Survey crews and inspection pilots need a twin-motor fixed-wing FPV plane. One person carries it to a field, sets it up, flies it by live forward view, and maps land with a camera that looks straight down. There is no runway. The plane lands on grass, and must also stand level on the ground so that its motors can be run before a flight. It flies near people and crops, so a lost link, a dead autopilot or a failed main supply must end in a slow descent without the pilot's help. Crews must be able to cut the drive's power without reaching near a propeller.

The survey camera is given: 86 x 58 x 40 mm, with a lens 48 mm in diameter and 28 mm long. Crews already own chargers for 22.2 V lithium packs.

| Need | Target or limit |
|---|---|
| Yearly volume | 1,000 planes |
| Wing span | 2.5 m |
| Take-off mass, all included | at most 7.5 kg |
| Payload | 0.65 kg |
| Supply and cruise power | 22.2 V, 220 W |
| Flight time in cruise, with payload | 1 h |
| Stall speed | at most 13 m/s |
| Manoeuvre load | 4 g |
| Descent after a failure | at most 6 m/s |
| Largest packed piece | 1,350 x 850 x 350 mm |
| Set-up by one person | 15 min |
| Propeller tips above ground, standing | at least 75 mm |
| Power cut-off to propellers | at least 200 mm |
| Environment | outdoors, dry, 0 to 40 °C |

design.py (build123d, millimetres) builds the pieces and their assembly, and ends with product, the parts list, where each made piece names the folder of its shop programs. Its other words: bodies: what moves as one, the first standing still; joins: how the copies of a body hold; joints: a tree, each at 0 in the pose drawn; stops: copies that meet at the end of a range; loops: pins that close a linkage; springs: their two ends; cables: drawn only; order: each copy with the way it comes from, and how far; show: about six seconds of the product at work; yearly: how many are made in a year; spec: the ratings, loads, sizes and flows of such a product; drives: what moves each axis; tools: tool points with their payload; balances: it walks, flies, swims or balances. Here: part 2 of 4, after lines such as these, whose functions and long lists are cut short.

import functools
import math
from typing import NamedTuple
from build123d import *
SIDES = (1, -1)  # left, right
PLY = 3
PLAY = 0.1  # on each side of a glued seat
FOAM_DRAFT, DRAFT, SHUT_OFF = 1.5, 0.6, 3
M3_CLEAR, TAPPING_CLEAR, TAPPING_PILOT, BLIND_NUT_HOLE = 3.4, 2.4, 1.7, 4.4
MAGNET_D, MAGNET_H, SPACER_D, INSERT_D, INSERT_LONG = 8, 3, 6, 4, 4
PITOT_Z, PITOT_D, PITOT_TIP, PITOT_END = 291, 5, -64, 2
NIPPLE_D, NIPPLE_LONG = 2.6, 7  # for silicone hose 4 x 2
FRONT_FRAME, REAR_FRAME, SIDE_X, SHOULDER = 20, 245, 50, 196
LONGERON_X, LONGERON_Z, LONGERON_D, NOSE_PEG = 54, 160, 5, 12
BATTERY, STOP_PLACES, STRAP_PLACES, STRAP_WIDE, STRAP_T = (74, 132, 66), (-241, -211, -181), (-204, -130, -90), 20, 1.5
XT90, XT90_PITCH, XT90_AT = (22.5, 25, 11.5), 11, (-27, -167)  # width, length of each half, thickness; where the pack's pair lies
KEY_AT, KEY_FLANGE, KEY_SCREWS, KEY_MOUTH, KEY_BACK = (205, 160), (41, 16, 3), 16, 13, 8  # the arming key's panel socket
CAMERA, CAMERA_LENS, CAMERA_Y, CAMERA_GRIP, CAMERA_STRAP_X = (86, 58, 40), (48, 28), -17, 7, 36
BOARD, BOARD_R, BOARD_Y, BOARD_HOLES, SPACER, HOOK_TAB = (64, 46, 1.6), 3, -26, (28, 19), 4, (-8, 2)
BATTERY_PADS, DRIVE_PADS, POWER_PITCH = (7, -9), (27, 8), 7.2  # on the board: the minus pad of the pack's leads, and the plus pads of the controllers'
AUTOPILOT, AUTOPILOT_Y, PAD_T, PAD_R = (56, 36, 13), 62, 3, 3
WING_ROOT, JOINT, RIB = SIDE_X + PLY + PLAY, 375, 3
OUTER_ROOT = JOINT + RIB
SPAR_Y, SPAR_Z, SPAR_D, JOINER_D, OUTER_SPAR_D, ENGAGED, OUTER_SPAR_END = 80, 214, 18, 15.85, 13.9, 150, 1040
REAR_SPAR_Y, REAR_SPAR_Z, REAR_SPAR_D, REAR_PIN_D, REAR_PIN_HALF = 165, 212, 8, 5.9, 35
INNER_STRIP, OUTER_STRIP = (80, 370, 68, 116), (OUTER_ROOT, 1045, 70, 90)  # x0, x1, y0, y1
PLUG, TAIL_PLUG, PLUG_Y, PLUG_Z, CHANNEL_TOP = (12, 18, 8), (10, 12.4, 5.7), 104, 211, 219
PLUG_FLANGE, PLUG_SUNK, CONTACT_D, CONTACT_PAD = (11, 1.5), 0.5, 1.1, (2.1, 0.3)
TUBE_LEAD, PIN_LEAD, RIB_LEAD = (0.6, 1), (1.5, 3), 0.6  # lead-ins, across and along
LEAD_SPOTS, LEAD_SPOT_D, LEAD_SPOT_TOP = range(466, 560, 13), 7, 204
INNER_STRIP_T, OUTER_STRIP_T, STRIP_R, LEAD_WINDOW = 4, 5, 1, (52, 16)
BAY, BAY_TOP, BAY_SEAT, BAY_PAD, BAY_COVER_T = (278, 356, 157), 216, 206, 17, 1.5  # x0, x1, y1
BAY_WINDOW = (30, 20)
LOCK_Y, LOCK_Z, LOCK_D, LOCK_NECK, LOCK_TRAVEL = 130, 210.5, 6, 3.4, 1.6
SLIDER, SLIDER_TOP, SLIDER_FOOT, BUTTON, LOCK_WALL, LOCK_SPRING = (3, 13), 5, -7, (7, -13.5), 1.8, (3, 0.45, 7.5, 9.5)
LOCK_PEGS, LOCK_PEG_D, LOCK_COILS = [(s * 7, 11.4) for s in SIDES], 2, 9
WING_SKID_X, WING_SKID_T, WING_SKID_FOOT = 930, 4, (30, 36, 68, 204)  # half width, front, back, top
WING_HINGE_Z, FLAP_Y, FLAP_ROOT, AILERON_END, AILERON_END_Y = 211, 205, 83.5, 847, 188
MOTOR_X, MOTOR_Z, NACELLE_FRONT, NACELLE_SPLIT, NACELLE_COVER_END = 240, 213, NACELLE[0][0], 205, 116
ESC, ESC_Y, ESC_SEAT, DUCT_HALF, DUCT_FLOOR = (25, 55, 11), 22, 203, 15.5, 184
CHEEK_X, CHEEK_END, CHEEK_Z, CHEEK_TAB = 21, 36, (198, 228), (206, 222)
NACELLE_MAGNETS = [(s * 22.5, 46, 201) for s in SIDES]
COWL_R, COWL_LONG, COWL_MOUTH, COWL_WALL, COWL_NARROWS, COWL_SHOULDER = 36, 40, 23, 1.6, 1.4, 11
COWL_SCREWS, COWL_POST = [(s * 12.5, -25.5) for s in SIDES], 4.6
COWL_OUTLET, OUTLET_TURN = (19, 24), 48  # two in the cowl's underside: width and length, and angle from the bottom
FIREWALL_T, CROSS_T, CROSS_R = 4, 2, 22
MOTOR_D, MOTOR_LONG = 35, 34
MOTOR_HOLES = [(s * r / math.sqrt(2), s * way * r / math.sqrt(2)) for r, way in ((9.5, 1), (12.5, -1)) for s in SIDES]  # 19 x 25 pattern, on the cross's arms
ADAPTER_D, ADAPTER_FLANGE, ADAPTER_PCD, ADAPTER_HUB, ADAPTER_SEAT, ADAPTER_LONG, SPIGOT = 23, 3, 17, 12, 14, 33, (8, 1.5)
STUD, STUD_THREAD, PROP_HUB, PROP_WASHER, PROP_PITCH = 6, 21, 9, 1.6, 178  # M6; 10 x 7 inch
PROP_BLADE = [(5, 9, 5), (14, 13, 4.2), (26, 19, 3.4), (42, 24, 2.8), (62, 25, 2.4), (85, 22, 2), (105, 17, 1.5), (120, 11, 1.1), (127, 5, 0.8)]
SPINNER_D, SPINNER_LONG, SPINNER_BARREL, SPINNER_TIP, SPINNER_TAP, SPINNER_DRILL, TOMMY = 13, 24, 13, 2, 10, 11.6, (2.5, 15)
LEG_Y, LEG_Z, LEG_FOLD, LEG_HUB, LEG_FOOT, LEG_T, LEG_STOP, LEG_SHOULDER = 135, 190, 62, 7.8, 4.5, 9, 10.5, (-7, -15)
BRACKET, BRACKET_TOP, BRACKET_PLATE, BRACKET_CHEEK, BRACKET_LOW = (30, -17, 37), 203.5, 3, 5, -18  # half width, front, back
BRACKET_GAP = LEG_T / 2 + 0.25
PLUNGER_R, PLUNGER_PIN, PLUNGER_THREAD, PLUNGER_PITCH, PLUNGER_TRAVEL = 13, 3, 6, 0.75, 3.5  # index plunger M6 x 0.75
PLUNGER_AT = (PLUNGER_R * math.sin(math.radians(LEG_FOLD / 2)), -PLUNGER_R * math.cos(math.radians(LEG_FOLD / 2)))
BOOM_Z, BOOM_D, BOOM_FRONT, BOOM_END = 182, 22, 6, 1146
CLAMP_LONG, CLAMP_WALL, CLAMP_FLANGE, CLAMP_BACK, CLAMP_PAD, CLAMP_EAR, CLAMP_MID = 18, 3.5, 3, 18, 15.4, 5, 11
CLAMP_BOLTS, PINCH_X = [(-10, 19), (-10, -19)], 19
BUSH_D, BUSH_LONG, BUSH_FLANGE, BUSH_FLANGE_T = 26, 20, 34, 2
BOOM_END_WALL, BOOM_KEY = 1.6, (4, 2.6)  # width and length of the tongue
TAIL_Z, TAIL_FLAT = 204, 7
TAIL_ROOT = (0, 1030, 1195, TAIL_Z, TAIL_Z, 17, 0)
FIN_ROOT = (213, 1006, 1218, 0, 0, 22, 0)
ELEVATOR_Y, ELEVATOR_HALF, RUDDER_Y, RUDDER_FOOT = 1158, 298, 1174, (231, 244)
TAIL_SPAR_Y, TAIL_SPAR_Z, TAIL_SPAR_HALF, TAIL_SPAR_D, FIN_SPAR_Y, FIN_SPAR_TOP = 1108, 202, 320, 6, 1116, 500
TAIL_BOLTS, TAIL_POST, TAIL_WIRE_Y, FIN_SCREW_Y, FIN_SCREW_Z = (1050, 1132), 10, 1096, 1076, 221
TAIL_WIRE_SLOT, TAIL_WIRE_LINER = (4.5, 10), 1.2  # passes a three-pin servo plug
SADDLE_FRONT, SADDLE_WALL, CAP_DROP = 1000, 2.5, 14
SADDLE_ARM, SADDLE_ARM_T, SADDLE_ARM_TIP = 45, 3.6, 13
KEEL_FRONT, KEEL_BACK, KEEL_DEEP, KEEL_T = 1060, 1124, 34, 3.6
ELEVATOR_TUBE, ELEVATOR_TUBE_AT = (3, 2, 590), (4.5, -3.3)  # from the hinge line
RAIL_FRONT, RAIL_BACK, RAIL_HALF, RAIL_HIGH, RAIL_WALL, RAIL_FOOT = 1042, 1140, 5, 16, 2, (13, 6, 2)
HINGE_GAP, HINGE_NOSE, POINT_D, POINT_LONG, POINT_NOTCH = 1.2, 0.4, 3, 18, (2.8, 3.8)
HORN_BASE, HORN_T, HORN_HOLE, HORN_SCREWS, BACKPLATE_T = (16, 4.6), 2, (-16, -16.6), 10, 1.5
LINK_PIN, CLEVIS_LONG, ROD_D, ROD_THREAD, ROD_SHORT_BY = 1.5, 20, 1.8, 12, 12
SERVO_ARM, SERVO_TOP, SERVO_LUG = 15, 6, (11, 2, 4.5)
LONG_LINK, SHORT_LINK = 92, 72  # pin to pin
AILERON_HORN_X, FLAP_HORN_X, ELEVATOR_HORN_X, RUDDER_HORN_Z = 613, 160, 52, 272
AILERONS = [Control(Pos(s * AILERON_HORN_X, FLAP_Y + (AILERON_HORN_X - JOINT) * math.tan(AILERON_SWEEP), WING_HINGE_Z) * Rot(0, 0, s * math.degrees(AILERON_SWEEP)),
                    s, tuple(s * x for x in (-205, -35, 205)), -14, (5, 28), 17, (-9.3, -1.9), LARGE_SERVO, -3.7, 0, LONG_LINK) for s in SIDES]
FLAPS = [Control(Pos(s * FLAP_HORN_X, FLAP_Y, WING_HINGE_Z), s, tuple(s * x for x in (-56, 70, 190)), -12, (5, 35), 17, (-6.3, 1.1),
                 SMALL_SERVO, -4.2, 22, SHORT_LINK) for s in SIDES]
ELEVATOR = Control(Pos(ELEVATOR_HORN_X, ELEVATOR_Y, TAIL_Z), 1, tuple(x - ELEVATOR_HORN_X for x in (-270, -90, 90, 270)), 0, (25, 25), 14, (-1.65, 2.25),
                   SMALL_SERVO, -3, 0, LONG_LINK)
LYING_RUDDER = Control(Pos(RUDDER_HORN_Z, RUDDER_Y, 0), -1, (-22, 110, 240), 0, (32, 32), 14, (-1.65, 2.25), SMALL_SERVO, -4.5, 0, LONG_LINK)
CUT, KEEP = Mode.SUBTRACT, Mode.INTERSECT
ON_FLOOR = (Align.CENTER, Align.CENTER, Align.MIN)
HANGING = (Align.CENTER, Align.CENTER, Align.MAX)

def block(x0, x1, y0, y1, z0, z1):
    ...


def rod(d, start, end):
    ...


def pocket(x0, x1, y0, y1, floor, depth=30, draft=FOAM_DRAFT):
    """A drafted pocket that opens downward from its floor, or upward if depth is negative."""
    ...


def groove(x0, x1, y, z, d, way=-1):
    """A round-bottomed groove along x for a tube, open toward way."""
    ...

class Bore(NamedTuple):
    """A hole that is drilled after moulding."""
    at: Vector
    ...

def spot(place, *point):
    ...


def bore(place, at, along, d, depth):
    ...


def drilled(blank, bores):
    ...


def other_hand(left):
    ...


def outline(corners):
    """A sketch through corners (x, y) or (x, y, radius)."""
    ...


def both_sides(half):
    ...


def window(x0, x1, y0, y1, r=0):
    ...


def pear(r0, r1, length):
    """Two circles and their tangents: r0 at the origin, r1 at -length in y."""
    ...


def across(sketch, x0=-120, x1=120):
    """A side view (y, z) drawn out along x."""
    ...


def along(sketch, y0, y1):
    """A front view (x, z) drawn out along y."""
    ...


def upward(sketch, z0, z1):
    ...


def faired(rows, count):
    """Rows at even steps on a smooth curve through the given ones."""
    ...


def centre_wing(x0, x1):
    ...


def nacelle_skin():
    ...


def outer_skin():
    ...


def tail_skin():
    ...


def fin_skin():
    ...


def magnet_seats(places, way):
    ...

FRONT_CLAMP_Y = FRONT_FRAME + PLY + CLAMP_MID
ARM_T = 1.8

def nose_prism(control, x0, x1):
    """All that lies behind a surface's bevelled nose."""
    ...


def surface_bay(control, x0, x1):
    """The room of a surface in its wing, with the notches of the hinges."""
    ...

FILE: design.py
def servo_pocket(control):
    long, thick, high = control.servo
    lug_at, lug_t, lug = SERVO_LUG
    spans = [(-SERVO_TOP - high - 4, -SERVO_TOP + 1, -SERVO_TOP - PLAY, long - SERVO_TOP + PLAY),
             (-lug_at - lug_t - 0.5, -lug_at + 0.5, -SERVO_TOP - lug - 0.3, long - SERVO_TOP + lug + 0.3), (-SERVO_TOP + 0.5, 3.5, -11.5, 11.5)]
    return [pocket(*sorted((control.hand * a, control.hand * b)), y0, y1, thick / 2).moved(control.shaft) for a, b, y0, y1 in spans]


def surface_blank(skin, control, x0, x1):
    half, seat = POINT_NOTCH[0], HORN_BASE[0] / 2 + 0.5
    with BuildPart() as surface:
        add(skin)
        add(nose_prism(control, x0, x1), mode=KEEP)
        add([block(x - half, x + half, 0, half, -30, 30).moved(control.frame) for x in control.hinges], mode=CUT)
        add([pocket(-seat, seat, -seat, seat, 0).moved(control.horn), pocket(-seat, seat, -seat, seat, 0, -30).moved(control.backplate)], mode=CUT)
    return surface.part


HORN_PATTERN = [(sx * HORN_SCREWS / 2, sy * HORN_SCREWS / 2) for sx in SIDES for sy in SIDES]


def surface_bores(control):
    points = [bore(control.frame * Pos(x, 0, 0) * Rot(control.droop, 0, 0), (0, 2.5, 0), (0, 1, 0), POINT_D + PLAY, POINT_LONG - 4) for x in control.hinges]
    return points + [bore(control.backplate, (x, y, 0), (0, 0, -1), TAPPING_CLEAR, control.seats[1] - control.seats[0] + 1) for x, y in HORN_PATTERN]


def hinge_bores(control):
    return [bore(control.frame, (x, -POINT_NOTCH[1], 0), (0, -1, 0), POINT_D + PLAY, POINT_LONG - 3) for x in control.hinges]


AILERON_SPAN = (OUTER_ROOT + 1 - AILERON_HORN_X, AILERON_END - AILERON_HORN_X)


def flap_blank():
    return surface_blank(centre_wing(0, 400), FLAPS[0], FLAP_ROOT - FLAP_HORN_X, JOINT - FLAP_HORN_X)


def make_left_flap():
    return drilled(flap_blank(), surface_bores(FLAPS[0]))


def make_right_flap():
    return other_hand(make_left_flap())


def aileron_blank():
    return surface_blank(outer_skin(), AILERONS[0], *AILERON_SPAN)


def make_left_aileron():
    return drilled(aileron_blank(), surface_bores(AILERONS[0]))


def make_right_aileron():
    return other_hand(make_left_aileron())


def elevator_blank():
    """A carbon tube lies in a rebate under its nose, and carries the horn's twist to both ends."""
    (y, z), d, ends = ELEVATOR_TUBE_AT, ELEVATOR_TUBE[0], (-ELEVATOR_HALF - 1, ELEVATOR_HALF + 1)
    rebate = [groove(*ends, y, z, d), block(*ends, -1, y, -30, z + (d + PLAY) / 2)]
    rebate += [block(x - POINT_NOTCH[0], x + POINT_NOTCH[0], -1, y + d, -30, 0).moved(Pos(ELEVATOR_HORN_X, 0, 0)) for x in ELEVATOR.hinges]
    with BuildPart() as elevator:
        add(surface_blank(tail_skin(), ELEVATOR, -ELEVATOR_HALF - ELEVATOR_HORN_X, ELEVATOR_HALF - ELEVATOR_HORN_X))
        add([cut.moved(Pos(0, ELEVATOR_Y, TAIL_Z)) for cut in rebate], mode=CUT)
    return elevator.part


def make_elevator():
    return drilled(elevator_blank(), surface_bores(ELEVATOR))


def rudder_blank():
    with BuildPart() as rudder:
        add(surface_blank(fin_skin(), LYING_RUDDER, -70, 300))
        add(upward(outline([(200, RUDDER_Y), (RUDDER_FOOT[0], RUDDER_Y), (RUDDER_FOOT[1], FIN_ROOT[2] + 1), (200, FIN_ROOT[2] + 1)]), -30, 30), mode=CUT)
    return rudder.part


def make_rudder():
    return drilled(rudder_blank(), surface_bores(LYING_RUDDER))


HORN_BORES = [Bore(Vector(x, y, 0), Vector(0, 0, -1), TAPPING_PILOT, HORN_BASE[1] + 1) for x, y in HORN_PATTERN]


def horn_blank():
    side, thick = HORN_BASE
    y, z = HORN_HOLE
    with BuildPart() as horn:
        with BuildSketch(Plane.YZ):
            add(both_sides([(side / 2, -thick, 0.5), (side / 2, 0, 0.5), (2.6, 0, 0.5), (2.2, -2.2, 1)]))
        extrude(amount=side / 2, both=True, taper=DRAFT)
        with BuildSketch(Plane.YZ):
            add(outline([(-side / 2 + 0.5, -thick + 1), (y - 4.2, z + 0.2, 2), (y - 0.2, z - 3.6, 2), (side / 2 - 1, -thick + 1)]))
            with Locations(HORN_HOLE):
                Circle((LINK_PIN + PLAY) / 2, mode=CUT)
        extrude(amount=HORN_T / 2, both=True)
    return horn.part


def make_horn():
    return drilled(horn_blank(), HORN_BORES)


def make_backplate():
    with BuildPart() as plate:
        with BuildSketch():
            RectangleRounded(HORN_BASE[0], HORN_BASE[0], 2.5)
            with Locations(*HORN_PATTERN):
                Circle(TAPPING_CLEAR / 2, mode=CUT)
        extrude(amount=BACKPLATE_T)
    return plate.part


def pushrod(link):
    length = link - 2 * ROD_SHORT_BY
    with BuildPart() as wire:
        Cylinder(ROD_D / 2, length, align=ON_FLOOR)
        with Locations((0, 0, 0), (0, 0, length - ROD_THREAD)):
            Cylinder(1, ROD_THREAD, align=ON_FLOOR)  # M2
    return wire.part


def make_long_pushrod():
    return pushrod(LONG_LINK)


def make_short_pushrod():
    return pushrod(SHORT_LINK)


# ================================================================ Wing

INNER_STRIP_TOP, OUTER_STRIP_TOP = SPAR_Z - SPAR_D / 2, SPAR_Z - JOINER_D / 2
CHANNEL = (PLUG_Y - PLUG[1] / 2 - 1, PLUG_Y + PLUG[1] / 2 + 1)
NUT_ROOM = (CHEEK_X + 0.5, NACELLE_FRONT + 6, 20.5)  # half width, depth to, half height
BAY_Y = (INNER_STRIP[3] + BAY[2]) / 2
BAY_SCREWS = [(BAY[0] + BAY_PAD / 2, BAY_Y), (BAY[1] - BAY_PAD / 2, BAY_Y)]


def cheek_slots(floor, depth, draft):
    return [pocket(*sorted((s * (CHEEK_X - PLAY), s * (CHEEK_X + PLY + PLAY))), -40, CHEEK_END + 0.5, floor, depth, draft) for s in SIDES]


@functools.cache
def inner_wing_blank():
    end = JOINT - RIB
    with BuildPart() as wing:
        add(centre_wing(WING_ROOT, end))
        add(nacelle_skin().moved(Pos(MOTOR_X, 0, 0)).cut(block(150, 330, -50, 250, 150, NACELLE_SPLIT)))
        add(surface_bay(FLAPS[0], FLAP_ROOT - 2 - FLAP_HORN_X, JOINT - FLAP_HORN_X), mode=CUT)
        # underside
        add([groove(0, JOINT, SPAR_Y, SPAR_Z, SPAR_D), groove(0, JOINT, REAR_SPAR_Y, REAR_SPAR_Z, REAR_SPAR_D), pocket(0, JOINT, *CHANNEL, CHANNEL_TOP)], mode=CUT)
        add(pocket(INNER_STRIP[0] - PLAY, JOINT, INNER_STRIP[2] - PLAY, INNER_STRIP[3] + PLAY, INNER_STRIP_TOP), mode=CUT)
        add([*servo_pocket(FLAPS[0]), pocket(FLAP_HORN_X - 34, FLAP_HORN_X + 3.5, PLUG_Y, CHANNEL[1] + 10, 210)], mode=CUT)
        add([pocket(BAY[0] + BAY_PAD, BAY[1] - BAY_PAD, PLUG_Y, BAY[2] - 3, BAY_TOP), pocket(BAY[0] - 0.3, BAY[1] + 0.3, PLUG_Y, BAY[2] + 0.3, BAY_SEAT)], mode=CUT)
        add([rod(11, (x, y, BAY_SEAT - 1), (x, y, BAY_SEAT + 2.5)) for x, y in BAY_SCREWS], mode=CUT)
        add(pocket(end - 11, JOINT, PLUG_Y, LOCK_Y + 10.5, LOCK_Z + 14.6), mode=CUT)
        add(pocket(MOTOR_X - BRACKET[0] - PLAY, MOTOR_X + BRACKET[0] + PLAY, LEG_Y + BRACKET[1] - PLAY, LEG_Y + BRACKET[2] + PLAY, BRACKET_TOP), mode=CUT)
        nacelle_rooms = [pocket(-NUT_ROOM[0], NUT_ROOM[0], NACELLE_FRONT - 2, NUT_ROOM[1], MOTOR_Z + NUT_ROOM[2], 40), *cheek_slots(CHEEK_Z[1], 40, FOAM_DRAFT),
                         pocket(-ESC[0] / 2 - 1, ESC[0] / 2 + 1, NACELLE_FRONT, ESC_Y + ESC[1] / 2 + 1, ESC_SEAT), *magnet_seats(NACELLE_MAGNETS, 1)]
        add([room.moved(Pos(MOTOR_X, 0, 0)) for room in nacelle_rooms], mode=CUT)
    return wing.part


@functools.cache
def make_left_inner_wing():
    return drilled(inner_wing_blank(), hinge_bores(FLAPS[0]))


def make_right_inner_wing():
    return other_hand(make_left_inner_wing())


INNER_STRIP_X, OUTER_STRIP_X, BAY_X = ((span[0] + span[1]) / 2 for span in (INNER_STRIP, OUTER_STRIP, BAY))


def foam_sheet(rim, holes, thick):
    with BuildPart() as sheet:
        with BuildSketch():
            add(rim)
            for hole in holes:
                add(hole, mode=CUT)
        extrude(amount=thick)
    return sheet.part


def strip_rim(x0, x1, y0, y1):
    return window((x0 - x1) / 2, (x1 - x0) / 2, y0, y1, STRIP_R)


def make_inner_spar_strip():
    """Shuts the spar's groove and the channel; the speed controller's leads pass its window."""
    long, wide = LEAD_WINDOW
    return foam_sheet(strip_rim(*INNER_STRIP), [window(-long / 2, long / 2, CHANNEL[0], CHANNEL[0] + wide, 4)], INNER_STRIP_T)


def make_bay_cover():
    """Carries the satellite receiver, or the video transmitter, whose fins and antenna stand through its window into the wind."""
    with BuildPart() as cover:
        with BuildSketch():
            RectangleRounded(BAY[1] - BAY[0], BAY[2] - INNER_STRIP[3] - 1, 2)
            RectangleRounded(*BAY_WINDOW, 1, mode=CUT)
            with Locations(*[(x - BAY_X, 0) for x, y in BAY_SCREWS]):
                Circle(M3_CLEAR / 2, mode=CUT)
        extrude(amount=BAY_COVER_T)
    return cover.part


def nacelle_pockets():
    """For the air that passes under the controller and leaves ahead of the leg, its leads, the blind nuts and the firewall's cheeks."""
    return [pocket(-DUCT_HALF, DUCT_HALF, -40, ESC_Y + ESC[1] / 2 + 10, DUCT_FLOOR, -30, SHUT_OFF), pocket(-11, 11, 0, 140, 190, -30, SHUT_OFF),
            pocket(-10.5, 10.5, 94, 150, 175, -45, SHUT_OFF),
            pocket(-NUT_ROOM[0], NUT_ROOM[0], -40, NUT_ROOM[1], MOTOR_Z - NUT_ROOM[2], -30, SHUT_OFF), *cheek_slots(CHEEK_Z[0] - 0.5, -30, SHUT_OFF),
            *magnet_seats(NACELLE_MAGNETS, -1)]


def make_nacelle_cover():
    with BuildPart() as cover:
        add(nacelle_skin())
        add(block(-50, 50, -50, NACELLE_COVER_END, 150, NACELLE_SPLIT), mode=KEEP)
        add(centre_wing(-60, 60), mode=CUT)
        add(nacelle_pockets(), mode=CUT)
    return cover.part


@functools.cache
def outer_wing_blank():
    x0, x1, y0, y1 = OUTER_STRIP
    half, front, back, top = WING_SKID_FOOT
    with BuildPart() as wing:
        add(outer_skin())
        add(surface_bay(AILERONS[0], AILERON_SPAN[0] - 10, AILERON_SPAN[1] + 1.5), mode=CUT)
        # joiner, spar and rear pin lie against the ends of their grooves
        add([groove(JOINT, JOINT + ENGAGED, SPAR_Y, SPAR_Z, JOINER_D), groove(JOINT, OUTER_SPAR_END, SPAR_Y, SPAR_Z, OUTER_SPAR_D),
             groove(JOINT, JOINT + REAR_PIN_HALF, REAR_SPAR_Y, REAR_SPAR_Z, REAR_PIN_D)], mode=CUT)
        add(pocket(JOINT, x1 + PLAY, y0 - PLAY, y1 + PLAY, OUTER_STRIP_TOP), mode=CUT)
        add([pocket(JOINT, x0 + 22, SPAR_Y, CHANNEL[1], PLUG_Z + 6), pocket(JOINT, AILERON_HORN_X - 30, PLUG_Y - 2, PLUG_Y + 2, 208),
             pocket(JOINT, x0 + 8, LOCK_Y - 6, LOCK_Y + 6, LOCK_Z + 6)], mode=CUT)
        add([rod(LEAD_SPOT_D, (x, PLUG_Y, 190), (x, PLUG_Y, LEAD_SPOT_TOP)) for x in LEAD_SPOTS], mode=CUT)  # for spots of glue on the lead
        add(servo_pocket(AILERONS[0]), mode=CUT)
        add(pocket(WING_SKID_X - half - PLAY, WING_SKID_X + half + PLAY, front - PLAY, OUTER_STRIP[2] + 1, top), mode=CUT)
    return wing.part


@functools.cache
def make_left_outer_wing():
    return drilled(outer_wing_blank(), hinge_bores(AILERONS[0]))


def make_right_outer_wing():
    return other_hand(make_left_outer_wing())


def make_outer_spar_strip():
    return foam_sheet(strip_rim(*OUTER_STRIP), [], OUTER_STRIP_T)


RIB_END = FLAP_Y - HINGE_GAP


def joint_rib(main, rear, lock, more):
    with BuildPart() as rib:
        add(centre_wing(-RIB / 2, RIB / 2))
        add(block(-5, 5, RIB_END, 300, 190, 240), mode=CUT)
        with BuildSketch(Plane.YZ):
            for y, z, d in [(SPAR_Y, SPAR_Z, main), (REAR_SPAR_Y, REAR_SPAR_Z, rear), (LOCK_Y, LOCK_Z, lock), (27, 216, 14), *more]:
                with Locations((y, z)):
                    Circle(d / 2)
            with Locations((PLUG_Y, PLUG_Z)):
                Rectangle(PLUG[1] + 2 * PLAY, PLUG[2] + 2 * PLAY)
            add([window(48, 60, 208, 226, 5.9), window(180, 194, 205, 215, 2)])
        extrude(amount=RIB, both=True, mode=CUT)
        chamfer([e for e in rib.edges().filter_by(GeomType.CIRCLE) if e.is_closed and round(e.arc_center.Y) in (SPAR_Y, REAR_SPAR_Y)], RIB_LEAD)
    return rib.part


def make_inner_rib():
    return joint_rib(SPAR_D + PLAY, REAR_SPAR_D + PLAY, LOCK_D + 0.3, [(LOCK_Y + y, LOCK_Z + z, LOCK_PEG_D + 2 * PLAY) for y, z in LOCK_PEGS])


def make_outer_rib():
    return joint_rib(JOINER_D + PLAY, REAR_PIN_D + PLAY, 4.3, [])


# The lock's pieces have their origin on the pin's axis at the back of the inner rib, z pointing inboard and y up.
SPRING_TOP = SLIDER_TOP + LOCK_SPRING[2]
LOCK_DEEP = SLIDER[0] + 0.3


def make_lock_housing():
    half, tower, top = SLIDER[1] / 2 + 0.2, LOCK_SPRING[0] / 2 + 0.25, SLIDER_TOP + LOCK_TRAVEL
    with BuildPart() as housing:
        with BuildSketch():
            add(window(-10, 10, SLIDER_FOOT - LOCK_WALL, SPRING_TOP + LOCK_WALL, 1.5))
        extrude(amount=LOCK_WALL)
        with Locations(*LOCK_PEGS):
            Cone(LOCK_PEG_D / 2 - 0.2, LOCK_PEG_D / 2, 2, align=HANGING)
        with BuildSketch():
            add(both_sides([(half + LOCK_WALL, SLIDER_FOOT - LOCK_WALL), (half + LOCK_WALL, top + LOCK_WALL), (tower + LOCK_WALL, top + LOCK_WALL), (tower + LOCK_WALL, SPRING_TOP + LOCK_WALL)]))
        extrude(amount=LOCK_DEEP + LOCK_WALL, taper=DRAFT)
        with BuildSketch():
            add(both_sides([(BUTTON[0] / 2 + 0.3, BUTTON[1]), (BUTTON[0] / 2 + 0.3, SLIDER_FOOT), (half, SLIDER_FOOT), (half, top), (tower, top), (tower, SPRING_TOP)]))
        extrude(amount=LOCK_DEEP, taper=DRAFT, mode=CUT)
        Cylinder(LOCK_D / 2 + 0.3, 20, mode=CUT)
    return housing.part


def make_lock_slider():
    with BuildPart() as slider:
        with BuildSketch():
            add(both_sides([(BUTTON[0] / 2, BUTTON[1], 1.5), (BUTTON[0] / 2, SLIDER_FOOT), (SLIDER[1] / 2, SLIDER_FOOT, 0.5), (SLIDER[1] / 2, SLIDER_TOP, 0.5)]))
            with Locations((0, -LOCK_TRAVEL)):
                SlotOverall(LOCK_D + 1, LOCK_D + 0.4, rotation=90, mode=CUT)
        extrude(amount=SLIDER[0])
    return slider.part


def make_lock_spring():  # its turns are drawn as a sleeve
    outer, wire, fitted, free = LOCK_SPRING
    with BuildPart() as spring:
        Cylinder(outer / 2, fitted, align=ON_FLOOR)
        Cylinder(outer / 2 - wire, fitted, align=ON_FLOOR, mode=CUT)
    return spring.part


# Radius and place along the pin, from its M4 end to its cone.
PIN_SHOULDER, PIN_RELIEF, PIN_NECK, PIN_TIP_D = -RIB, (1.5, 1.5), -0.1, 2.4
PIN_END, PIN_HEAD, PIN_CONE, PIN_TIP = PIN_SHOULDER - 9, LOCK_DEEP + 0.2, LOCK_DEEP + 1.3, LOCK_DEEP + 5.3
LOCK_PIN = [(0, PIN_END), (1.5, PIN_END), (2, PIN_END + 0.5), (2, PIN_SHOULDER - PIN_RELIEF[1]), (PIN_RELIEF[0], PIN_SHOULDER - PIN_RELIEF[1]),
            (PIN_RELIEF[0], PIN_SHOULDER), (LOCK_D / 2, PIN_SHOULDER), (LOCK_D / 2, PIN_NECK), (LOCK_NECK / 2, PIN_NECK), (LOCK_NECK / 2, PIN_HEAD),
            (LOCK_D / 2, PIN_HEAD), (LOCK_D / 2, PIN_CONE), (PIN_TIP_D / 2, PIN_TIP), (0, PIN_TIP)]


def turned(profile):
    with BuildPart() as piece:
        with BuildSketch(Plane.XZ):
            add(outline(profile))
        revolve(axis=Axis.Z)
    return piece.part


def make_lock_pin():
    return turned(LOCK_PIN)


def make_wing_skid():
    half, front, back, top = WING_SKID_FOOT
    under = top - 3.7
    with BuildPart() as skid:
        with BuildSketch(Plane.YZ):
            add(outline([(front, top - 1), (front, under), (54, 122, 2.5), (61, 122, 2.5), (64, 150, 3), (86, 152, 14), (86, under), (back, under), (back, top - 1)]))
        extrude(amount=WING_SKID_T / 2, both=True, taper=1)
        with BuildSketch(Plane.YZ):  # the foot spreads a knock over the foam
            add(window(front, back, under, top))
        extrude(amount=half, both=True, taper=DRAFT)
    return skid.part


# ================================================================ Nacelle and drive; z points forward

COWL_BORES = [Bore(Vector(x, y, FIREWALL_T), Vector(0, 0, 1), TAPPING_PILOT, 8) for x, y in COWL_SCREWS]


def cowl_outlets():
    wide, long = COWL_OUTLET
    outlet = along(both_sides([(wide / 2 + 1, -1), (wide / 2 - 1, long, 4)]), -COWL_R - 5, 5 - COWL_R)
    return [outlet.moved(Rot(0, 0, s * OUTLET_TURN)) for s in SIDES]


def cowl_form(inset):
    """All that lies within the cowl's skin, less an inset: a slight barrel from the rim, and a round shoulder."""
    rim, lean = COWL_R - inset, math.radians(1)
    with BuildPart() as form:
        with BuildSketch(Plane.XZ) as half:
            with BuildLine():
                side = TangentArc((rim, 0), (rim - COWL_NARROWS, COWL_LONG - inset), tangent=(-math.sin(lean), math.cos(lean)))
                Polyline(side @ 1, (0, COWL_LONG - inset), (0, 0), side @ 0)
            make_face()
            fillet(half.vertices().sort_by_distance(side @ 1)[0], COWL_SHOULDER - inset)
        revolve(axis=Axis.Z)
    return form.part


def cowl_blank():
    with BuildPart() as cowl:
        for x, y in COWL_SCREWS:  # ribbed posts for the screws from behind the firewall
            post = Pos(x, y, FIREWALL_T) * Rot(0, 0, math.degrees(math.atan2(y, x)))
            with Locations(post):
                Cone(COWL_POST / 2, COWL_POST / 2 + COWL_LONG * math.tan(math.radians(DRAFT)), COWL_LONG, align=ON_FLOOR)
            add(pocket(0, 10, -0.45, 0.45, 0, -COWL_LONG, DRAFT).moved(post))
        add(cowl_form(COWL_WALL / 2), mode=KEEP)
        add(cowl_form(0).cut(cowl_form(COWL_WALL)))
        add([rod(2 * COWL_MOUTH, (0, 0, 0), (0, 0, COWL_LONG + 1)), *cowl_outlets()], mode=CUT)
    return cowl.part


def make_cowl():
    return drilled(cowl_blank(), COWL_BORES)


def make_motor_cross():
    with BuildPart() as cross:
        with BuildSketch() as plan:
            for angle in (45, 135):
                SlotCenterToCenter(2 * CROSS_R, 9, rotation=angle)
            fillet([v for v in plan.vertices() if Vector(v).length < CROSS_R / 2], 6)
            Circle(4, mode=CUT)
            with Locations(*MOTOR_HOLES):
                Circle(M3_CLEAR / 2, mode=CUT)
            with PolarLocations(CROSS_R, 4, 45):
                Circle(M3_CLEAR / 2, mode=CUT)
        extrude(amount=CROSS_T)
    return cross.part


SPIGOT_R, STUD_CHAMFER = SPIGOT[0] / 2 - 0.03, 0.7
ADAPTER = [(0, -SPIGOT[1]), (SPIGOT_R - 0.3, -SPIGOT[1]), (SPIGOT_R, 0.3 - SPIGOT[1]), (SPIGOT_R, 0), (ADAPTER_D / 2, 0),
           (ADAPTER_D / 2, ADAPTER_FLANGE), (ADAPTER_HUB / 2, ADAPTER_FLANGE), (ADAPTER_HUB / 2, ADAPTER_SEAT), (STUD / 2, ADAPTER_SEAT),
           (STUD / 2, ADAPTER_LONG - STUD_CHAMFER), (STUD / 2 - STUD_CHAMFER, ADAPTER_LONG), (0, ADAPTER_LONG)]
ADAPTER_SCREWS = [place.position for place in PolarLocations(ADAPTER_PCD / 2, 4)]
ADAPTER_BORES = [Bore(at + Vector(0, 0, ADAPTER_FLANGE), Vector(0, 0, -1), 2.7, ADAPTER_FLANGE + 0.5) for at in ADAPTER_SCREWS]


def make_prop_adapter():
    return drilled(turned(ADAPTER), ADAPTER_BORES)


SPINNER_R = ((SPINNER_LONG - SPINNER_BARREL) ** 2 + (SPINNER_D / 2 - SPINNER_TIP) ** 2) / (SPINNER_D - 2 * SPINNER_TIP)
SPINNER_SEAT = ADAPTER_SEAT + PROP_HUB + PROP_WASHER
SPINNER_BORES = [Bore(Vector(SPINNER_D / 2, 0, TOMMY[1]), Vector(-1, 0, 0), TOMMY[0], SPINNER_D)]

def make_spinner_nut():
    with BuildPart() as nut:
        with BuildSketch(Plane.XZ):
            with BuildLine():
                side = Polyline((SPINNER_TIP, SPINNER_LONG), (0, SPINNER_LONG), (0, 0), (SPINNER_D / 2, 0), (SPINNER_D / 2, SPINNER_BARREL))
                TangentArc(side @ 1, side @ 0, tangent=(0, 1))
            make_face()
        revolve(axis=Axis.Z)
        Cylinder(STUD / 2, SPINNER_TAP, align=ON_FLOOR, mode=CUT)  # M6
        add([b.solid() for b in (Bore(Vector(), Vector(0, 0, 1), STUD - 1, SPINNER_DRILL), *SPINNER_BORES)], mode=CUT)
    return nut.part


def make_leg():
    """x points aft, y up from the pivot. The plunger drops into one hole of its shoulder when it is down, and into the other when it is folded."""
    length, rim, web = LEG_Z - LEG_FOOT, 2.4, 2.6
    holes = [(s * PLUNGER_AT[0], PLUNGER_AT[1]) for s in SIDES]
    with BuildPart() as leg:
        with BuildSketch():
            add(pear(LEG_HUB, LEG_FOOT, length))
            add(both_sides([(6, 0), (LEG_STOP, LEG_SHOULDER[0]), (LEG_STOP, LEG_SHOULDER[1]), (6, LEG_SHOULDER[1] - 6)]))
        extrude(amount=LEG_T / 2, both=True, taper=1)
        for s in SIDES:
            with BuildSketch(Plane.XY.offset(s * LEG_T / 2)) as relief:
                add(pear(LEG_HUB - rim, LEG_FOOT - rim, length))
                Circle(LEG_HUB, mode=CUT)
                with Locations(*holes):
                    Circle(PLUNGER_PIN / 2 + rim, mode=CUT)
                Circle(LEG_HUB - rim)
                Circle(3.8, mode=CUT)
            extrude(relief.sketch, amount=(LEG_T - web) / 2, dir=(0, 0, -s), mode=CUT)
        Cylinder(1.6, 20, mode=CUT)
        with Locations(*holes):
            Cylinder((PLUNGER_PIN + PLAY) / 2, 20, mode=CUT)
    return leg.part


LEG_CHEEK = BRACKET_GAP + BRACKET_CHEEK
BRACKET_BORES = [Bore(Vector(LEG_CHEEK + 0.5, 0, 0), Vector(-1, 0, 0), 3.2, 2 * LEG_CHEEK + 1),
                 Bore(Vector(LEG_CHEEK, *PLUNGER_AT), Vector(-1, 0, 0), PLUNGER_THREAD, BRACKET_CHEEK + 3, PLUNGER_PITCH)]


def leg_bracket_blank():
    half, front, back = BRACKET
    top, low = BRACKET_TOP - LEG_Z, BRACKET_LOW
    fold, reach = math.radians(LEG_FOLD), 26
    edge = LEG_HUB - (LEG_HUB - LEG_FOOT) * reach / (LEG_Z - LEG_FOOT)
    stop_y, stop_z = reach * math.sin(fold) + edge * math.cos(fold), edge * math.sin(fold) - reach * math.cos(fold)
    lean = math.tan(math.radians(DRAFT))
    outer, inner = LEG_CHEEK + (top - BRACKET_PLATE) * lean, BRACKET_GAP - low * lean
    with BuildPart() as bracket:
        with BuildSketch(Plane.XY.offset(top)):
            add(window(-half, half, front, back, 3))
        extrude(amount=-BRACKET_PLATE)
        with BuildSketch(Plane.XY.offset(top - BRACKET_PLATE)):
            add(window(-outer, outer, -LEG_STOP - 3.5, stop_y + 3))
        extrude(amount=low - top + BRACKET_PLATE, taper=DRAFT)
        with BuildSketch(Plane.XY.offset(low)):
            add(window(-inner, inner, -LEG_STOP - (LEG_SHOULDER[0] - low) * lean, stop_y + (stop_z - low) * lean))
        extrude(amount=top - BRACKET_PLATE - low, taper=DRAFT, mode=CUT)
        add(across(outline([(10, low - 1), (stop_y - 2, stop_z), (back, stop_z), (back, low - 1)]), -20, 20), mode=CUT)
    return bracket.part


def make_leg_bracket():
    return drilled(leg_bracket_blank(), BRACKET_BORES)


# ================================================================ Boom and tail

CLAMP_BORES = [Bore(Vector(PINCH_X, -CLAMP_EAR - 0.5, CLAMP_MID), Vector(0, 1, 0), M3_CLEAR, 2 * CLAMP_EAR + 2),
               Bore(Vector(), Vector(0, 0, 1), BOOM_D + 2 * PLAY, CLAMP_LONG + 1), Bore(Vector(0, -CLAMP_PAD - 0.5, CLAMP_MID), Vector(0, 1, 0), INSERT_D, 7)]


def boom_clamp_blank():
    """A slit collar along z on a flange. A lip beside the pinch nut keeps it from turning."""
    lean = math.tan(math.radians(DRAFT)) * CLAMP_MID
    with BuildPart() as clamp:
        with BuildSketch():
            Circle(BOOM_D / 2 + CLAMP_WALL)
            add([window(-4.5, 4.5, -CLAMP_PAD - lean, 0), window(0, PINCH_X + 5.5, -CLAMP_EAR - lean, CLAMP_EAR + lean),
                 window(PINCH_X + 2.8, PINCH_X + 5.5, 0, CLAMP_EAR + 2.5)])
        extrude(amount=CLAMP_LONG, taper=DRAFT)
        with BuildSketch():
            add(window(-CLAMP_BACK, 2, -25, 25, 4))
            with Locations(*CLAMP_BOLTS):
                Circle(M3_CLEAR / 2, mode=CUT)
        extrude(amount=CLAMP_FLANGE)
        with BuildSketch():
            add(window(0, 30, -1.2, 1.2))
            Circle(BOOM_D / 2 - 0.4)
        extrude(amount=CLAMP_LONG, taper=DRAFT, mode=CUT)
    return clamp.part


def make_boom_clamp():
    return drilled(boom_clamp_blank(), CLAMP_BORES)


def make_boom_bush():
    return turned([(BOOM_D / 2 + 0.7, -BUSH_FLANGE_T), (BUSH_FLANGE / 2, -BUSH_FLANGE_T), (BUSH_FLANGE / 2, 0), (BUSH_D / 2, 0), (BUSH_D / 2 - 0.2, BUSH_LONG),
                   (BOOM_D / 2 + 0.15, BUSH_LONG), (BOOM_D / 2 + 0.37, 0.4 - BUSH_FLANGE_T)])


def make_boom_end():
    """A cup on the boom's front end. It carries the tail's socket, and meets the front bulkhead when the boom is drawn out.

    Its tongue then drops into the bulkhead's notch, which sets the tail level and brings the boom's hole under its screw.
    """
    long, r, wall = FRONT_FRAME - BOOM_FRONT, BOOM_D / 2 + PLAY / 2, BOOM_END_WALL
    with BuildPart() as cup:
        add(turned([(0, -wall), (r + wall, -wall, 1), (r + wall + 0.2, long), (r + 0.15, long), (r, 0), (0, 0)]))
        half, tip = BOOM_KEY[0] / 2, long + BOOM_KEY[1]
        add(along(both_sides([(half, long - 1), (half, tip - 1), (half - 1, tip)]), -r - wall, -r - 0.2))
        Box(TAIL_PLUG[1] + 2 * PLAY, TAIL_PLUG[2] + 2 * PLAY, 4 * wall, mode=CUT)
    return cup.part


TABLE = TAIL_Z - TAIL_FLAT - BOOM_Z
SHELL_R = BOOM_D / 2 + SADDLE_WALL


def wire_slot(grow, z0, z1):
    half_x, half_y = (size / 2 + grow for size in TAIL_WIRE_SLOT)
    return upward(window(-half_x, half_x, TAIL_WIRE_Y - half_y, TAIL_WIRE_Y + half_y, 1.5 + grow), z0, z1)


def under_arms():
    return along(both_sides([(SADDLE_ARM + 5, -5), (SADDLE_ARM + 5, SADDLE_ARM_TIP), (SADDLE_ARM, SADDLE_ARM_TIP), (SHELL_R, 1)]), SADDLE_FRONT, BOOM_END)


def saddle_arms():
    """A web that stands up into the groove of the tailplane's spar and is glued to the spar, so that no foam holds the tail against rolling."""
    spar_z = TAIL_SPAR_Z - BOOM_Z
    with BuildPart() as arms:
        with BuildSketch(Plane.XY.offset(1)):
            with Locations((0, TAIL_SPAR_Y)):
                Rectangle(2 * SADDLE_ARM, SADDLE_ARM_T)
        extrude(amount=spar_z - 3.3, taper=DRAFT)
        add([under_arms(), rod(TAIL_SPAR_D + PLAY, (-2 * SADDLE_ARM, TAIL_SPAR_Y, spar_z), (2 * SADDLE_ARM, TAIL_SPAR_Y, spar_z))], mode=CUT)
    return arms.part


def make_tail_saddle():
    """Lies on the boom, whose axis is y; carries the tailplane, and fairs the fin's nose down to the boom."""
    pylon_end, pylon_top = TAIL_ROOT[1] - 1.5, FIN_ROOT[0] - BOOM_Z - 0.5
    with BuildPart() as saddle:
        with BuildSketch(Plane.XY.offset(1)):
            add(window(-SHELL_R, SHELL_R, SADDLE_FRONT, BOOM_END, 1))
        extrude(amount=TABLE - 1, taper=1)
        add(along(both_sides([(SHELL_R + 1, 0), (SHELL_R + 0.5, 7, 6), (9, TABLE)]), SADDLE_FRONT - 1, BOOM_END + 1), mode=KEEP)
        for inset, mode in ((0, Mode.ADD), (2, CUT)):
            with BuildSketch(Plane.XY.offset(TABLE - 1 - 3 * inset)):
                add(both_sides([(3.5 - inset, SADDLE_FRONT + 2 + inset, 2.5 - inset * 0.8), (8 - inset, pylon_end - inset, 3 - inset)]))
            extrude(amount=pylon_top - TABLE + 1 + 2 * inset, taper=1, mode=mode)
        shoulders = along(both_sides([(SHELL_R + 1, 2), (10.5, 9), (4.5, 13.5), (4, TABLE + 1)]), SADDLE_FRONT, BOOM_END)
        add(pocket(-20, 20, TAIL_SPAR_Y - 7, TAIL_SPAR_Y + 7, 2.5, -TABLE + 2).cut(shoulders), mode=CUT)  # keeps the wall even at the arms
        add(saddle_arms())
        add(rod(BOOM_D + PLAY, (0, SADDLE_FRONT - 1, 0), (0, BOOM_END + 1, 0)), mode=CUT)
        with BuildSketch(Plane.XY.offset(TABLE)):  # posts through the tailplane: the bolts squeeze no foam
            with Locations(*[(0, y) for y in TAIL_BOLTS]):
                Circle(TAIL_POST / 2)
        extrude(amount=2 * TAIL_FLAT, taper=DRAFT)
        add(wire_slot(TAIL_WIRE_LINER, BOOM_D / 2 - 2, TABLE))  # lines the leads' slot in the boom
        add([wire_slot(0, 0, 20), *[Solid.make_cone(1.6, 2, 40, Plane((0, y, 0))) for y in TAIL_BOLTS]], mode=CUT)
    return saddle.part


def keel():
    root = -BOOM_D / 2 - 1
    with BuildPart() as fin:
        with BuildSketch(Plane.XY.offset(root)):
            add(window(-KEEL_T / 2, KEEL_T / 2, KEEL_FRONT, KEEL_BACK))
        extrude(amount=-KEEL_DEEP - root, taper=DRAFT)
        add(across(outline([(KEEL_FRONT + 1, root), (KEEL_BACK - 20, -KEEL_DEEP, 20), (KEEL_BACK - 2, -KEEL_DEEP, 8), (KEEL_BACK - 1, root)])), mode=KEEP)
    return fin.part


def make_tail_cap():
    """Under the boom, so that the tail's bolts don't crush it. The tail lands on its keel."""
    with BuildPart() as cap:
        ends = TAIL_BOLTS[0] - 12, BOOM_END
        add([rod(2 * SHELL_R, (0, ends[0], 0), (0, ends[1], 0)), block(-SHELL_R, SHELL_R, *ends, -3, -1)])
        for y in TAIL_BOLTS:
            add(Solid.make_cone(5, 4.5, 7, Plane((0, y, 7 - CAP_DROP), z_dir=(0, 0, -1))))
        add([block(-20, 20, 0, BOOM_END + 1, -1, 20), rod(BOOM_D + PLAY, (0, 0, 0), (0, BOOM_END + 1, 0))], mode=CUT)
        add([rod(M3_CLEAR, (0, y, 0), (0, y, -20)) for y in TAIL_BOLTS], mode=CUT)
        add(across(outline([(ends[0], -1), (ends[0] + 1, -CAP_DROP), (ends[1] - 1, -CAP_DROP), (ends[1], -1)])), mode=KEEP)
        add(keel())
    return cap.part


RAIL_BORES = [Bore(Vector(RAIL_HALF, FIN_SCREW_Y, FIN_SCREW_Z - TAIL_Z - TAIL_FLAT), Vector(-1, 0, 0), INSERT_D, INSERT_LONG + 1)]
RAIL_TOP = FIN_ROOT[0] + RAIL_HIGH


def fin_rail_blank():
    half, over, foot = RAIL_FOOT
    inner = RAIL_HALF - RAIL_WALL
    with BuildPart() as rail:
        with BuildSketch():
            add(window(-half, half, RAIL_FRONT - over, RAIL_BACK + over, 4))
        extrude(amount=foot)
        with BuildSketch(Plane.XY.offset(foot)):
            add(window(-RAIL_HALF, RAIL_HALF, RAIL_FRONT, RAIL_BACK, 2))
        extrude(amount=RAIL_HIGH, taper=DRAFT)
        with BuildSketch(Plane.XY.offset(foot + RAIL_HIGH)):
            add([window(-inner, inner, RAIL_FRONT + RAIL_WALL, FIN_SPAR_Y - 5, 1), window(-inner, inner, FIN_SPAR_Y + 5, RAIL_BACK - RAIL_WALL, 1)])
            add(window(RAIL_HALF - INSERT_LONG - 0.2, RAIL_HALF, FIN_SCREW_Y - INSERT_D, FIN_SCREW_Y + INSERT_D, 1), mode=CUT)  # the insert's boss
            with Locations(*[(0, y) for y in TAIL_BOLTS]):
                Circle(3.3)
            with Locations((0, FIN_SPAR_Y)):
                Circle(TAIL_SPAR_D / 2 + 0.22)
        extrude(amount=-RAIL_HIGH, taper=DRAFT, mode=CUT)
        add([wire_slot(0, -1, foot + 1), *[rod(M3_CLEAR, (0, y, -1), (0, y, foot + 1)) for y in TAIL_BOLTS]], mode=CUT)
    return rail.part


def make_fin_rail():
    return drilled(fin_rail_blank(), RAIL_BORES)


def tailplane_blank():
    half = RAIL_FOOT[0] + 0.5
    with BuildPart() as tail:
        add(tail_skin())
        add(surface_bay(ELEVATOR, -ELEVATOR_HALF - 1.5 - ELEVATOR_HORN_X, ELEVATOR_HALF + 1.5 - ELEVATOR_HORN_X), mode=CUT)
        add([pocket(-half, half, SADDLE_FRONT, BOOM_END + 1, TAIL_Z + s * TAIL_FLAT, -s * 30) for s in SIDES], mode=CUT)
        add(groove(-TAIL_SPAR_HALF - 1, TAIL_SPAR_HALF + 1, TAIL_SPAR_Y, TAIL_SPAR_Z, TAIL_SPAR_D), mode=CUT)
        add([*servo_pocket(ELEVATOR), pocket(-2, ELEVATOR_HORN_X - 28, TAIL_WIRE_Y - 22, TAIL_WIRE_Y, TAIL_Z - 1)], mode=CUT)
        add([wire_slot(0.8, 190, 220), *[rod(TAIL_POST + 2 * PLAY, (0, y, 190), (0, y, 220)) for y in TAIL_BOLTS]], mode=CUT)
    return tail.part


def make_tailplane():
    return drilled(tailplane_blank(), hinge_bores(ELEVATOR))


def fin_socket():
    return block(FIN_ROOT[0] - 30, FIN_ROOT[0] + RAIL_HIGH + 0.3, RAIL_FRONT - PLAY, RAIL_BACK + PLAY, -RAIL_HALF - PLAY, RAIL_HALF + PLAY)


def fin_blank():
    root = FIN_ROOT[0]
    with BuildPart() as fin:
        add(fin_skin())
        add(surface_bay(LYING_RUDDER, -100, 300), mode=CUT)
        add(upward(outline([(root - 1, ELEVATOR_Y - 6), (root + 10, RUDDER_Y), (root - 1, RUDDER_Y)]), -30, 30), mode=CUT)
        add([fin_socket(), groove(root + RAIL_HIGH, FIN_SPAR_TOP + 1, FIN_SPAR_Y, 0, TAIL_SPAR_D, 1)], mode=CUT)
        add([*servo_pocket(LYING_RUDDER), pocket(root + RAIL_HIGH, RUDDER_HORN_Z + 34, TAIL_WIRE_Y - 7, TAIL_WIRE_Y + 10, 1.5)], mode=CUT)
        long, wide, thick = TAIL_PLUG
        add(pocket(RAIL_TOP, RAIL_TOP + long + PLAY, TAIL_WIRE_Y - wide / 2 - PLAY, TAIL_WIRE_Y + wide / 2 + PLAY, thick / 2), mode=CUT)
        add(rod(SPACER_D + PLAY, (FIN_SCREW_Z, FIN_SCREW_Y, -20), (FIN_SCREW_Z, FIN_SCREW_Y, 0)), mode=CUT)
    return fin.part


def make_fin():
    return drilled(fin_blank(), hinge_bores(LYING_RUDDER))


# ================================================================ Electrics

def make_power_board():  # bare: its parts are placed by its program
    with BuildPart() as board:
        with BuildSketch():
            RectangleRounded(*BOARD[:2], BOARD_R)
            with Locations(*[(s * BOARD_HOLES[0], BOARD_HOLES[1]) for s in SIDES]):
                Circle(1.6, mode=CUT)
            with Locations(*[(s * DRIVE_PADS[0], DRIVE_PADS[1] - y) for s in SIDES for y in (0, POWER_PITCH)]):
                Circle(1.35, mode=CUT)
            with Locations(*[(s * BATTERY_PADS[0], BATTERY_PADS[1]) for s in SIDES]):
                Circle(2.2, mode=CUT)
        extrude(amount=BOARD[2])
    return board.part


def make_damping_pad():
    x, y = AUTOPILOT[0] / 2, AUTOPILOT[1] / 2
    return foam_sheet(window(-x, x, -y, y, PAD_R), [], PAD_T)


# ================================================================ Bought pieces

def make_tube(outer, inner, length, lead_in=None):
    """Along z; lead_in: the cone on both its ends, across and along."""
    with BuildPart() as tube:
        if lead_in:
            r, (less, long) = outer / 2, lead_in
            add(turned([(0, 0), (r - less, 0), (r, long), (r, length - long), (r - less, length), (0, length)]))
        else:
            Cylinder(outer / 2, length, align=ON_FLOOR)
        if inner:
            Cylinder(inner / 2, length, align=ON_FLOOR, mode=CUT)
    return tube.part


def make_peg(length):
    """A carbon rod along z, whose far end is coned."""
    r, (less, long) = LONGERON_D / 2, PIN_LEAD
    return turned([(0, 0), (r, 0), (r, length - long), (r - less, length), (0, length)])


def make_boom():
    """Along z from its front end; its top is toward -y."""
    with BuildPart() as boom:
        add(make_tube(BOOM_D, BOOM_D - 2, BOOM_END - BOOM_FRONT, TUBE_LEAD))
        for y, d, reach in [(FRONT_CLAMP_Y, M3_CLEAR, 0), *[(y, 3.2, BOOM_D) for y in TAIL_BOLTS]]:
            add(rod(d, (0, -BOOM_D, y - BOOM_FRONT), (0, reach, y - BOOM_FRONT)), mode=CUT)
        add(wire_slot(TAIL_WIRE_LINER + 0.15, BOOM_Z, BOOM_Z + BOOM_D).moved(BOOM_PLACE.inverse()), mode=CUT)
    return boom.part


def make_pitot_tube():
    """Its nipple points to -z."""
    long = PITOT_END - PITOT_TIP
    return turned([(0.8, -NIPPLE_LONG), (NIPPLE_D / 2, -NIPPLE_LONG), (NIPPLE_D / 2, 0), (PITOT_D / 2, 0), (PITOT_D / 2, long), (0.8, long)])


def make_screw(d, length, head_d, head_h):
    with BuildPart() as screw:
        Cylinder(d / 2, length, align=HANGING)
        Cylinder(head_d / 2, head_h, align=ON_FLOOR)
        fillet(screw.edges().sort_by(Axis.Z)[-1], head_h / 4)
        with BuildSketch(Plane.XY.offset(head_h)):
            RegularPolygon(0.4 * d, 6)
        extrude(amount=-head_h / 2, mode=CUT)
    return screw.part


def make_nut(d, across_flats, high, collar=0):
    with BuildPart() as nut:
        with BuildSketch():
            RegularPolygon(across_flats / 2, 6, major_radius=False)
        extrude(amount=high)
        Cylinder(across_flats / 2 - 0.15, high + collar, align=ON_FLOOR)
        Cylinder(d / 2, high + collar, align=ON_FLOOR, mode=CUT)
    return nut.part


BLIND_NUT_LONG = 2.8


def make_blind_nut():  # without its prongs
    return turned([(1.5, -1), (4.5, -1), (4.5, 0), (2.1, 0), (2.1, BLIND_NUT_LONG), (1.5, BLIND_NUT_LONG)])


def make_insert():
    return turned([(1.5, -INSERT_LONG), (INSERT_D / 2, -INSERT_LONG), (INSERT_D / 2, 0), (1.5, 0)])


def make_unit(width, length, high, radius=1.5):
    """The case of a bought module, standing on z = 0."""
    with BuildPart() as unit:
        Box(width, length, high, align=ON_FLOOR)
        fillet(unit.edges().filter_by(Axis.Y), radius)
    return unit.part


def make_airspeed_sensor():
    size = MODULES["Airspeed sensor"][0]
    with BuildPart() as sensor:
        add(make_unit(*size))
        Cylinder(NIPPLE_D / 2, size[2] + NIPPLE_LONG, align=ON_FLOOR)
    return sensor.part


def make_video_transmitter():
    with BuildPart() as transmitter:
        add(make_unit(*MODULES["Video transmitter"][0]))
        with Locations((-4.5, 0, 0)), GridLocations(3.6, 0, 6, 1):
            Box(1, BAY_WINDOW[1] - 1, 8, align=HANGING)
        with Locations((10.5, 0, 0)):
            Cylinder(3.5, 22, align=HANGING)
    return transmitter.part


def make_arming_socket():
    """Its flange lies on z = 0."""
    (wide, long, thick), flange = XT90, KEY_FLANGE
    with BuildPart() as socket:
        with BuildSketch():
            RectangleRounded(*flange[:2], 4)
            with GridLocations(2 * KEY_SCREWS, 0, 2, 1):
                Circle(M3_CLEAR / 2, mode=CUT)
        extrude(amount=flange[2])
        add(block(-wide / 2, wide / 2, -thick / 2, thick / 2, -KEY_BACK, KEY_MOUTH))
        add(block(1 - wide / 2, wide / 2 - 1, 1 - thick / 2, thick / 2 - 1, flange[2], KEY_MOUTH), mode=CUT)
    return socket.part


def make_arming_key():  # without its contacts
    wide, long, thick = XT90
    with BuildPart() as key:
        add(block(1.05 - wide / 2, wide / 2 - 1.05, 1.05 - thick / 2, thick / 2 - 1.05, KEY_FLANGE[2] + 0.5, KEY_MOUTH))
        with BuildSketch(Plane.XZ):
            add(both_sides([(wide / 2, KEY_MOUTH), (wide / 2, KEY_MOUTH + 32, 9)]))
            with Locations((0, KEY_MOUTH + 22)):
                Circle(5, mode=CUT)
        extrude(amount=thick / 2, both=True)
    return key.part


PLUNGER_NOSE, PLUNGER_HEX = BRACKET_CHEEK - 0.3, 6


def make_plunger_body():
    """Its hexagon seats on z = 0."""
    with BuildPart() as body:
        with BuildSketch():
            RegularPolygon(4, 6, major_radius=False)
        extrude(amount=PLUNGER_HEX)
        Cylinder(PLUNGER_THREAD / 2, PLUNGER_NOSE, align=HANGING)
        Cylinder(PLUNGER_PIN / 2 + 0.03, 3 * PLUNGER_HEX, mode=CUT)
        Cylinder(2.3, PLUNGER_TRAVEL + 1, align=ON_FLOOR, mode=CUT)
    return body.part


def make_plunger_pin():  # without its spring, which lies inside the body
    r, tip = PLUNGER_PIN / 2, -PLUNGER_NOSE - PLUNGER_TRAVEL + 0.2
    return turned([(0, tip), (r - 0.3, tip), (r, tip + 0.3), (r, 0), (2.2, 0), (2.2, 1), (r, 1), (r, PLUNGER_HEX), (4, PLUNGER_HEX), (4, PLUNGER_HEX + 3),
                   (6, PLUNGER_HEX + 5), (6, PLUNGER_HEX + 8, 1.5), (0, PLUNGER_HEX + 8)])


def make_servo_case(long, thick, high):
    lug_at, lug_t, lug = SERVO_LUG
    with BuildPart() as case:
        add(block(-SERVO_TOP - high, -SERVO_TOP, -SERVO_TOP, long - SERVO_TOP, -thick / 2, thick / 2))
        add(block(-lug_at - lug_t, -lug_at, -SERVO_TOP - lug, long - SERVO_TOP + lug, -thick / 2, thick / 2))
        add([rod(11.4, (-SERVO_TOP, 0, 0), (-2.5, 0, 0)), rod(5.5, (-SERVO_TOP, 6.5, 0), (-3, 6.5, 0))])
        add(rod(4.9, (-9, 0, 0), (0, 0, 0)), mode=CUT)
        add([rod(2, (-20, y, 0), (-8, y, 0)) for y in (-SERVO_TOP - lug / 2, long - SERVO_TOP + lug / 2)], mode=CUT)
    return case.part


def make_servo_output():
    with BuildPart() as output:
        with BuildSketch(Plane.YZ):
            add(pear(3.5, 2.3, SERVO_ARM))
            with Locations((0, -SERVO_ARM), (0, 3.5 - SERVO_ARM)):
                Circle((LINK_PIN + PLAY) / 2, mode=CUT)
        extrude(amount=ARM_T / 2, both=True)
        add([rod(4.8, (-8.9, 0, 0), (0, 0, 0)), rod(7, (-2.4, 0, 0), (0, 0, 0)), rod(3.8, (0, 0, 0), (2, 0, 0))])
    return output.part


def make_clevis():
    with BuildPart() as clevis:
        add(across(window(-2.2, 10, -2.2, 2.2, 2), -3, 3))
        add(rod(4, (0, 9, 0), (0, CLEVIS_LONG, 0)))
        add([block(-HORN_T / 2 - 0.1, HORN_T / 2 + 0.1, -3, 7.5, -3, 3), rod(LINK_PIN, (-4, 0, 0), (4, 0, 0)), rod(2, (0, 10, 0), (0, CLEVIS_LONG, 0))], mode=CUT)
    return clevis.part


def make_hinge_fork():
    with BuildPart() as fork:
        add([rod(POINT_D, (0, -POINT_LONG, 0), (0, -3, 0)), rod(4.4, (-2.4, 0, 0), (2.4, 0, 0)), block(-2.4, 2.4, -POINT_NOTCH[1], 0, -1.5, 1.5)])
        add([block(-0.9, 0.9, -2.3, 3, -3, 3), rod(1.6, (-3, 0, 0), (3, 0, 0))], mode=CUT)
    return fork.part


def make_hinge_tongue():
    with BuildPart() as tongue:
        add([rod(POINT_D, (0, 2.6, 0), (0, POINT_LONG - 2, 0)), rod(4.2, (-0.8, 0, 0), (0.8, 0, 0)), block(-0.8, 0.8, 0, 3, -1.1, 1.1), rod(1.5, (-2.4, 0, 0), (2.4, 0, 0))])
    return tongue.part


def make_plug(size, poles, pins):  # without its key
    """Mating face at z = 0, body below it."""
    with BuildPart() as plug:
        Box(size[1], size[2], size[0], align=HANGING)
        with GridLocations(2.54, 0, poles, 1):
            if pins:
                Cylinder(0.5, 5, align=ON_FLOOR)
            else:
                Cylinder(0.55, 6, align=HANGING, mode=CUT)
    return plug.part


def make_contacts(sprung):
    """Six spring pins, pressed in by half their stroke, or their six sunk pads. The flange lies behind a rib or bulkhead, and keeps the block inside the joint's face at z = 0."""
    (deep, wide, high), (flange, flange_t) = PLUG, PLUG_FLANGE
    with BuildPart() as contacts:
        add([block(-wide / 2, wide / 2, -high / 2, high / 2, -deep, -PLUG_SUNK), block(-wide / 2, wide / 2, -flange / 2, flange / 2, -RIB - flange_t, -RIB)])
        with Locations((0, 0, -PLUG_SUNK)), GridLocations(2.54, 0, 6, 1):
            if sprung:
                Cylinder(CONTACT_D / 2, 2 * PLUG_SUNK + CONTACT_PAD[1] + 0.03, align=ON_FLOOR)
            else:
                Cylinder(CONTACT_PAD[0] / 2, CONTACT_PAD[1], align=HANGING, mode=CUT)
    return contacts.part


def make_motor_stator():
    with BuildPart() as stator:
        add(turned([(2.55, 0), (MOTOR_D / 2 - 1, 0), (MOTOR_D / 2, 6), (6, 6), (6, 11), (14, 11), (14, 25), (6, 25), (6, 27.9), (2.55, 27.9)]))
        with Locations(*MOTOR_HOLES):
            Cylinder(1.5, 5.5, align=ON_FLOOR, mode=CUT)
        with Locations((0, 0, 11)), PolarLocations(11.5, 12):
            Box(6, 1.6, 14, align=ON_FLOOR, mode=CUT)
    return stator.part


def make_motor_rotor():
    r = MOTOR_D / 2
    with BuildPart() as rotor:
        add(turned([(0, 0.5), (2.5, 0.5), (2.5, 28), (14.3, 28), (14.3, 7), (r, 7), (r, MOTOR_LONG - 4), (r - 4, MOTOR_LONG), (SPIGOT[0] / 2, MOTOR_LONG),
                    (SPIGOT[0] / 2, MOTOR_LONG - 2), (0, MOTOR_LONG - 2)]))
        with Locations(*[at + Vector(0, 0, MOTOR_LONG) for at in ADAPTER_SCREWS]):
            Cylinder(1.25, 6, align=HANGING, mode=CUT)
    return rotor.part


def make_left_propeller():
    """Pulls toward +z as it turns anticlockwise about z."""
    sections = []
    for r, chord, thick in faired(PROP_BLADE, 14):
        pitch = min(math.atan2(PROP_PITCH, 2 * math.pi * r), math.radians(18 + 0.7 * r))
        place = Pos(r, 0, PROP_HUB / 2) * Rot(math.degrees(pitch), 0, 0)
        points = [spot(place, 0, chord / 2 * math.cos(a), thick / 2 * math.sin(a) * (1 + 0.25 * math.cos(a))) for a in (k * math.pi / 6 for k in range(12))]
        sections.append(Wire([Edge.make_spline(points, periodic=True, parameters=list(range(13)))]))
    blade = Solid.make_loft(sections)
    with BuildPart() as propeller:
        Cylinder(8, PROP_HUB, rotation=(0, 0, 90), align=ON_FLOOR)
        with PolarLocations(0, 2):
            add(blade)
        Cylinder(STUD / 2 + 0.03, PROP_HUB, align=ON_FLOOR, mode=CUT)
    return propeller.part


def make_right_propeller():
    return other_hand(make_left_propeller())


def make_strap(wide, high):
    half = wide / 2
    with BuildPart() as strap:
        add(along(window(-half - STRAP_T, half + STRAP_T, -PLY - STRAP_T, high + STRAP_T, STRAP_T), -STRAP_WIDE / 2, STRAP_WIDE / 2))
        Box(wide, STRAP_WIDE, high, align=ON_FLOOR, mode=CUT)
        Box(wide, STRAP_WIDE, PLY, align=HANGING, mode=CUT)
    return strap.part


def make_camera():
    with BuildPart() as camera:
        with Locations((CAMERA_GRIP, 0, 0)):
            add(make_unit(*CAMERA, 4))
        Cylinder(CAMERA_LENS[0] / 2, CAMERA_LENS[1], align=HANGING)
    return camera.part
